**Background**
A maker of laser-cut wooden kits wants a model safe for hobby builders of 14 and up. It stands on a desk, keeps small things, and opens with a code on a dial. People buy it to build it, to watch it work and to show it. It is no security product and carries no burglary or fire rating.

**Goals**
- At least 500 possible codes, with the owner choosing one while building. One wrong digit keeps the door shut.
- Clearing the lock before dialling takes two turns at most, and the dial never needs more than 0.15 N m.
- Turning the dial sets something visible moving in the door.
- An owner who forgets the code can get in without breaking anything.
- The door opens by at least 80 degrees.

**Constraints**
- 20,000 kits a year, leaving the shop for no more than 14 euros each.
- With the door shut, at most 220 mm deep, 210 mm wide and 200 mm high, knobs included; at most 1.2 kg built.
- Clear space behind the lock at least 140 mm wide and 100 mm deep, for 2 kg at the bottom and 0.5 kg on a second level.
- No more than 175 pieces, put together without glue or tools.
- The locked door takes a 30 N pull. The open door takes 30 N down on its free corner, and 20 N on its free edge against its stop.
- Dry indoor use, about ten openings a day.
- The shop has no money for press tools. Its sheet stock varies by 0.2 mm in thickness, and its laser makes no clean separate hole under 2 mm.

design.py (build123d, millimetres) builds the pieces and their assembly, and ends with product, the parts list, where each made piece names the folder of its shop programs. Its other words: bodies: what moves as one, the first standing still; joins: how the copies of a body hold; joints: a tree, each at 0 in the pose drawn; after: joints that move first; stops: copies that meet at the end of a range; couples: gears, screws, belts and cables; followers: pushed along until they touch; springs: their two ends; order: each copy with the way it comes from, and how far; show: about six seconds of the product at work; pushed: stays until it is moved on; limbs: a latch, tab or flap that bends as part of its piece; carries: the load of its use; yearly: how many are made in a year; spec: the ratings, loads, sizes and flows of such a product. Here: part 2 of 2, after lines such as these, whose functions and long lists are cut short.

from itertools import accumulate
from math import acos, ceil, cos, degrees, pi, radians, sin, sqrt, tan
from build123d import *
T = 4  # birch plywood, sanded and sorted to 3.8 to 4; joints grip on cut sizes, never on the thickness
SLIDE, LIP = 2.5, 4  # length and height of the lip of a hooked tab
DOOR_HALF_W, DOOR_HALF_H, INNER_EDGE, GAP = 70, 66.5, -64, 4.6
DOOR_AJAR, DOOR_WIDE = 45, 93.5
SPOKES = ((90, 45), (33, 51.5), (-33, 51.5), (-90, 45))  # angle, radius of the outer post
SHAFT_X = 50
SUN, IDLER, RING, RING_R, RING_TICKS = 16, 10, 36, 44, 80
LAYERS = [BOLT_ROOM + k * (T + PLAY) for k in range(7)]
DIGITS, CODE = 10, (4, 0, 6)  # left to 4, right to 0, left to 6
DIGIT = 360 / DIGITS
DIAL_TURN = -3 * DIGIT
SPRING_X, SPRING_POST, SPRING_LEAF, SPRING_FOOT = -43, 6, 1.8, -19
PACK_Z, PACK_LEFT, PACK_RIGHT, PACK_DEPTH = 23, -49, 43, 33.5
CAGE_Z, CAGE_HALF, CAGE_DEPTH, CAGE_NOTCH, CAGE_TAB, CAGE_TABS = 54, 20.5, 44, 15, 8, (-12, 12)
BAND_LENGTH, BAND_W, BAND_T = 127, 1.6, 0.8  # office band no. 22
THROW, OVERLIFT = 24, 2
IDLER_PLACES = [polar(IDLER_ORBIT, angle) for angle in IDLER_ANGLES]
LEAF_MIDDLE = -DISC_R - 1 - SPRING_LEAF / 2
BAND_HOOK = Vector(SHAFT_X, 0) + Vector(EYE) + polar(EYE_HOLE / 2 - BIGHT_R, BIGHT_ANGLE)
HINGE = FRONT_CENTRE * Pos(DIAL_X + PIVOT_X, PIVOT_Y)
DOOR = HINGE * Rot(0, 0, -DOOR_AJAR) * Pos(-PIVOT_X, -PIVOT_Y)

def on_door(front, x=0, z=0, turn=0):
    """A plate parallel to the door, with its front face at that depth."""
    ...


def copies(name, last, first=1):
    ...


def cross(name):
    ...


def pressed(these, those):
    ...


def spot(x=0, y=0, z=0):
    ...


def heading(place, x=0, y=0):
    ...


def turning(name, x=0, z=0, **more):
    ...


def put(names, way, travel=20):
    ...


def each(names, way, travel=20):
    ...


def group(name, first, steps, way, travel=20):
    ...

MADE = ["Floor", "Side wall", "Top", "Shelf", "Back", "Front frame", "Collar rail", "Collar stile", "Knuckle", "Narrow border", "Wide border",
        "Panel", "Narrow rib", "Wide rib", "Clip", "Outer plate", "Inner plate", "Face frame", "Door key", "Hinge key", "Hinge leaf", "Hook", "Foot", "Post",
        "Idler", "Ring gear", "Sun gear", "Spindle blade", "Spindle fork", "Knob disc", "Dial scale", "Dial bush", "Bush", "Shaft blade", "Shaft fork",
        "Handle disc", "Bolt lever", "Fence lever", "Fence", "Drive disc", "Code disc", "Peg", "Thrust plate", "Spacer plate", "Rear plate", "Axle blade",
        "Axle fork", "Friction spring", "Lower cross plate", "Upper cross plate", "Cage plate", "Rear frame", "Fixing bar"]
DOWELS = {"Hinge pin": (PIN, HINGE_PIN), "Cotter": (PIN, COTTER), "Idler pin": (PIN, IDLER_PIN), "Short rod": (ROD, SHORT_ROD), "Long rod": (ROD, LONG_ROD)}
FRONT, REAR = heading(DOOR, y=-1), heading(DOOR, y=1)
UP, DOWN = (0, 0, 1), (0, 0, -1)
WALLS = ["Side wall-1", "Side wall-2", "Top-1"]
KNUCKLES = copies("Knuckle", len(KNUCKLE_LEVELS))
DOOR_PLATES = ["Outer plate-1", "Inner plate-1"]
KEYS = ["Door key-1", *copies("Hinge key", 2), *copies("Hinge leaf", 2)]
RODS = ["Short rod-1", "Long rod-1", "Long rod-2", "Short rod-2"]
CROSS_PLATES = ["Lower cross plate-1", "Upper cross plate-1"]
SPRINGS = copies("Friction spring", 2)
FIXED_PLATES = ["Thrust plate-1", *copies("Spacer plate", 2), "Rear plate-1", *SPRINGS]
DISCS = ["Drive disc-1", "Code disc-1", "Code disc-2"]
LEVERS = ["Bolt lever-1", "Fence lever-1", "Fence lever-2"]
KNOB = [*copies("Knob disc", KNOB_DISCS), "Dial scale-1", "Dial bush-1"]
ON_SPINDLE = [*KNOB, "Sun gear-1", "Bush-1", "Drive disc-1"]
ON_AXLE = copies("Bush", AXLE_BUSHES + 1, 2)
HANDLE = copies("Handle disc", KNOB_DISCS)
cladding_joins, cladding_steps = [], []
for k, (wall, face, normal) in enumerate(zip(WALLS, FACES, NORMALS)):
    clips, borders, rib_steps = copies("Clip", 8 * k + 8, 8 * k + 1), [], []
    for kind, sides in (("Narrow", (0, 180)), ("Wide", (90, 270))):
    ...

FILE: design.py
# The lock is stacked on the rear plate: the discs on the axle, the levers and plates on the shaft
PACK_STEPS = [
    put(["Axle fork-1"], REAR, 30), *each(["Rear plate-1", *ON_AXLE], FRONT),
    *group("shaft", "Shaft blade-1", [put(["Shaft fork-1"], REAR, 70)], REAR, 70),
    *each(["Code disc-2", "Peg-4", "Fence lever-2", "Spacer plate-2"], FRONT, 65),
    *group("middle disc", "Code disc-1", [put(["Peg-2"], FRONT), put(["Peg-3"], REAR)], FRONT),
    *each(["Fence lever-1", "Spacer plate-1", "Fence-1", "Bolt lever-1", "Thrust plate-1"], FRONT, 55),
    put(["Lower cross plate-1"], DOWN), put(SPRINGS, UP, 55), put(["Upper cross plate-1"], UP),
]

DOOR_STEPS = [
    put(KEYS, REAR), put(["Face frame-1"], FRONT), put(["Foot-1", *copies("Hook", 2), *copies("Post", 8)], FRONT),
    *[put([rod], heading(on_door(0, turn=angle), x=1), 30) for rod, (angle, _) in zip(RODS, SPOKES)],
    put(copies("Idler pin", 4), FRONT),
    *group("dial", "Spindle blade-1", [put(["Spindle fork-1"], FRONT, 45), *each(KNOB, REAR, 45)], FRONT, 45),
    put(["Sun gear-1"], REAR), put(copies("Idler", 4), REAR), *each(["Ring gear-1", "Bush-1", "Inner plate-1"], REAR),
    *group("drive disc", "Drive disc-1", [put(["Peg-1"], REAR)], REAR),
    {"group": "pack", "steps": [{"put": ["Axle blade-1"]}, *PACK_STEPS]},
    {"put": ["@pack"], "path": [heading(DOOR, x=SLIDE), heading(DOOR, y=45)]}, *each(HANDLE[::-1], FRONT),
    put(copies("Cage plate", 2), REAR), {"put": ["Rubber band-1"], "in_place": "wound"}, *each(["Rear frame-1", "Fixing bar-1"], REAR),
]

# The dial's angle at each digit of the code: left until all three discs turn, then right, then left
GATES_IN_LINE = -DIAL_TURN
FIRST, SECOND, THIRD = (GATES_IN_LINE + 360 * turns + DIGIT * (digit - CODE[2]) for digit, turns in zip(CODE, (2, 1, 1)))

product = {
    "name": "Plywood model safe",
    "yearly": 20000,
    "pieces": {
        **{name: {"folder": name.lower().replace(" ", "_"), "material": "plywood", "finish": "plywood"} for name in MADE},
        **{name: {"bought": f"hardwood dowel {d} x {length:g}", "material": "maple", "finish": "maple"} for name, (d, length) in DOWELS.items()},
        "Rubber band": {"bought": f"rubber band no. 22, {BAND_LENGTH} x {BAND_W} x {BAND_T}", "material": "rubber NR", "finish": "yellow rubber"},
    },
    "bodies": {
        "carcass": ["Floor-1"],
        "door": [*DOOR_PLATES, "Face frame-1", *KEYS, "Foot-1", *copies("Hook", 2), *copies("Post", 8), *RODS, *copies("Idler pin", 4), *FIXED_PLATES,
                 *CROSS_PLATES, *cross("Axle"), *ON_AXLE, *copies("Cage plate", 2), "Rear frame-1", "Fixing bar-1", "Rubber band-1"],
        "dial": [*cross("Spindle"), *ON_SPINDLE, "Peg-1"],
        "middle disc": ["Code disc-1", "Peg-2", "Peg-3"],
        "last disc": ["Code disc-2", "Peg-4"],
        "lever": [*cross("Shaft"), *HANDLE, *LEVERS, "Fence-1"],
        "ring": ["Ring gear-1"],
        **{f"idler {k}": [f"Idler-{k}"] for k in range(1, 5)},
    },
    "joins": [
        *pressed(["Shelf-1", "Floor-1", "Top-1"], WALLS[:2]),
        *pressed(["Front frame-1", "Back-1"], ["Floor-1", *WALLS]),
        *pressed(copies("Collar rail", 2) + KNUCKLES, ["Front frame-1"]),
        *cladding_joins,
        *pressed([*KEYS, "Foot-1"], DOOR_PLATES),
        *pressed(copies("Hinge leaf", 2) + copies("Idler pin", 4) + copies("Post", 8), ["Face frame-1"]),
        *pressed(copies("Hook", 2) + copies("Idler pin", 4), ["Outer plate-1"]),
        *[join for k, rod in enumerate(RODS) for join in pressed([rod], copies("Post", 2 * k + 2, 2 * k + 1))],
        *pressed(cross("Spindle"), ON_SPINDLE),
        *pressed(cross("Shaft"), HANDLE),
        *pressed(cross("Axle"), ["Rear plate-1", *ON_AXLE]),
        *pressed(["Peg-1"], DISCS[:1]), *pressed(["Peg-2", "Peg-3"], DISCS[1:2]), *pressed(["Peg-4"], DISCS[2:]),
        *pressed(CROSS_PLATES, [*FIXED_PLATES, "Rear frame-1"]),
        *pressed(copies("Cage plate", 2), ["Inner plate-1", "Rear frame-1", "Fixing bar-1"]),
    ],
    "joints": [
        {"name": "door", "type": "hinge", "on": "carcass", "moves": "door", "at": list(HINGE.position), "axis": UP,
         "range": [DOOR_AJAR - DOOR_WIDE, DOOR_AJAR], "after": {"dial": GATES_IN_LINE}},
        *[turning(name, holds_by=[brake, disc]) for name, brake, disc in zip(("dial", "middle disc", "last disc"), ["Fence-1", *SPRINGS], DISCS)],
        turning("lever", SHAFT_X, range=[-OVERLIFT, THROW]),
        turning("ring"),
        *[turning(f"idler {k}", place.X, place.Y) for k, place in enumerate(IDLER_PLACES, 1)],
    ],
    "stops": [
        {"joint": "door", "at": DOOR_AJAR, "between": ["Inner plate-1", "Front frame-1"]},
        {"joint": "door", "at": DOOR_AJAR - DOOR_WIDE, "between": ["Outer plate-1", "Front frame-1"]},
        {"joint": "lever", "at": THROW, "between": ["Bolt lever-1", "Upper cross plate-1"]},
        {"joint": "lever", "at": -OVERLIFT, "between": ["Fence lever-1", "Upper cross plate-1"]},
    ],
    "couples": [
        *[{"follows": f"idler {k}", "drive": "dial", "ratio": -SUN / IDLER, "between": [f"Idler-{k}", "Sun gear-1"]} for k in range(1, 5)],
        {"follows": "ring", "drive": "idler 1", "ratio": IDLER / RING, "between": ["Ring gear-1", "Idler-1"]},
    ],
    "followers": [
        {"joint": "middle disc", "between": ["Peg-2", "Peg-1"], "pushed": True},
        {"joint": "last disc", "between": ["Peg-4", "Peg-3"], "pushed": True},
        {"joint": "lever", "between": ["Fence-1", *DISCS], "toward": 1},
        *[{"joint": f"leaf {k}", "between": [f"leaf {k}", disc], "toward": -1} for k, disc in enumerate(DISCS[1:], 1)],
    ],
    "limbs": [{"name": f"leaf {k}", "of": f"Friction spring-{k}", "box": [[SPRING_X + SPRING_POST / 2 + 0.5, SPRING_FOOT + 1, -1], [0, PACK_Z, T + 1]],
               "at": spot(LEAF_MIDDLE, y + T / 2, SPRING_FOOT + 1), "axis": FRONT, "range": [0, 2]} for k, y in enumerate(LAYERS[3::2], 1)],
    "springs": [{"copy": "Rubber band-1", "from": ["door", spot(-CAGE_HALF, LAYERS[1] + T / 2, CAGE_Z + T / 2)],
                 "to": ["lever", spot(BAND_HOOK.X, LAYERS[1] + T / 2, BAND_HOOK.Y)]}],
    "order": [
        {"put": ["Shelf-1"]}, put(["Side wall-1"], (1, 0, 0)), put(["Side wall-2"], (-1, 0, 0)), put(["Floor-1"], DOWN), put(["Top-1"], UP),
        put(["Back-1"], (0, 1, 0)),
        *group("front", "Front frame-1", [put(KNUCKLES, (0, -1, 0)), put(["Cotter-1"], UP, 150)], (0, -1, 0)),
        *cladding_steps,
        {"put": ["Collar stile-1"], "path": [[0, 0, SLIDE], [0, -20, 0]]}, put(["Collar rail-1"], (0, -1, 0)),
        *group("door", "Outer plate-1", DOOR_STEPS, (0, -1, 0), 60),
        put(["Hinge pin-1"], UP, 150), put(["Collar rail-2"], (0, -1, 0)),
    ],
    "show": [
        {"move": {"dial": GATES_IN_LINE}, "seconds": 0.7},
        {"move": {"door": DOOR_AJAR}, "seconds": 0.8},
        {"move": {"dial": FIRST}, "seconds": 1.6},
        {"move": {"dial": SECOND}, "seconds": 1.2},
        {"move": {"dial": THIRD}, "seconds": 0.8},
        {"move": {"door": DOOR_AJAR - 90}, "seconds": 1.4},
    ],
    "carries": [{"on": ["Floor-1"], "newtons": 20}, {"on": ["Shelf-1"], "newtons": 5}],
    "spec": {
        "size": [185, None, 176],
        "work": [{"drive": "dial", "by": "finger", "out": "lever", "travel": THROW}],
        "loads": [{"joint": "lever", "newton_metres": 0.5}, {"joint": "door", "newtons": 20}, {"on": "Handle disc-1", "newtons": 30, "way": FRONT},
                  {"on": "Inner plate-1", "newtons": 30, "way": DOWN, "at": spot(DOOR_HALF_W, -T / 2, DOOR_HALF_H)}],
    },
}
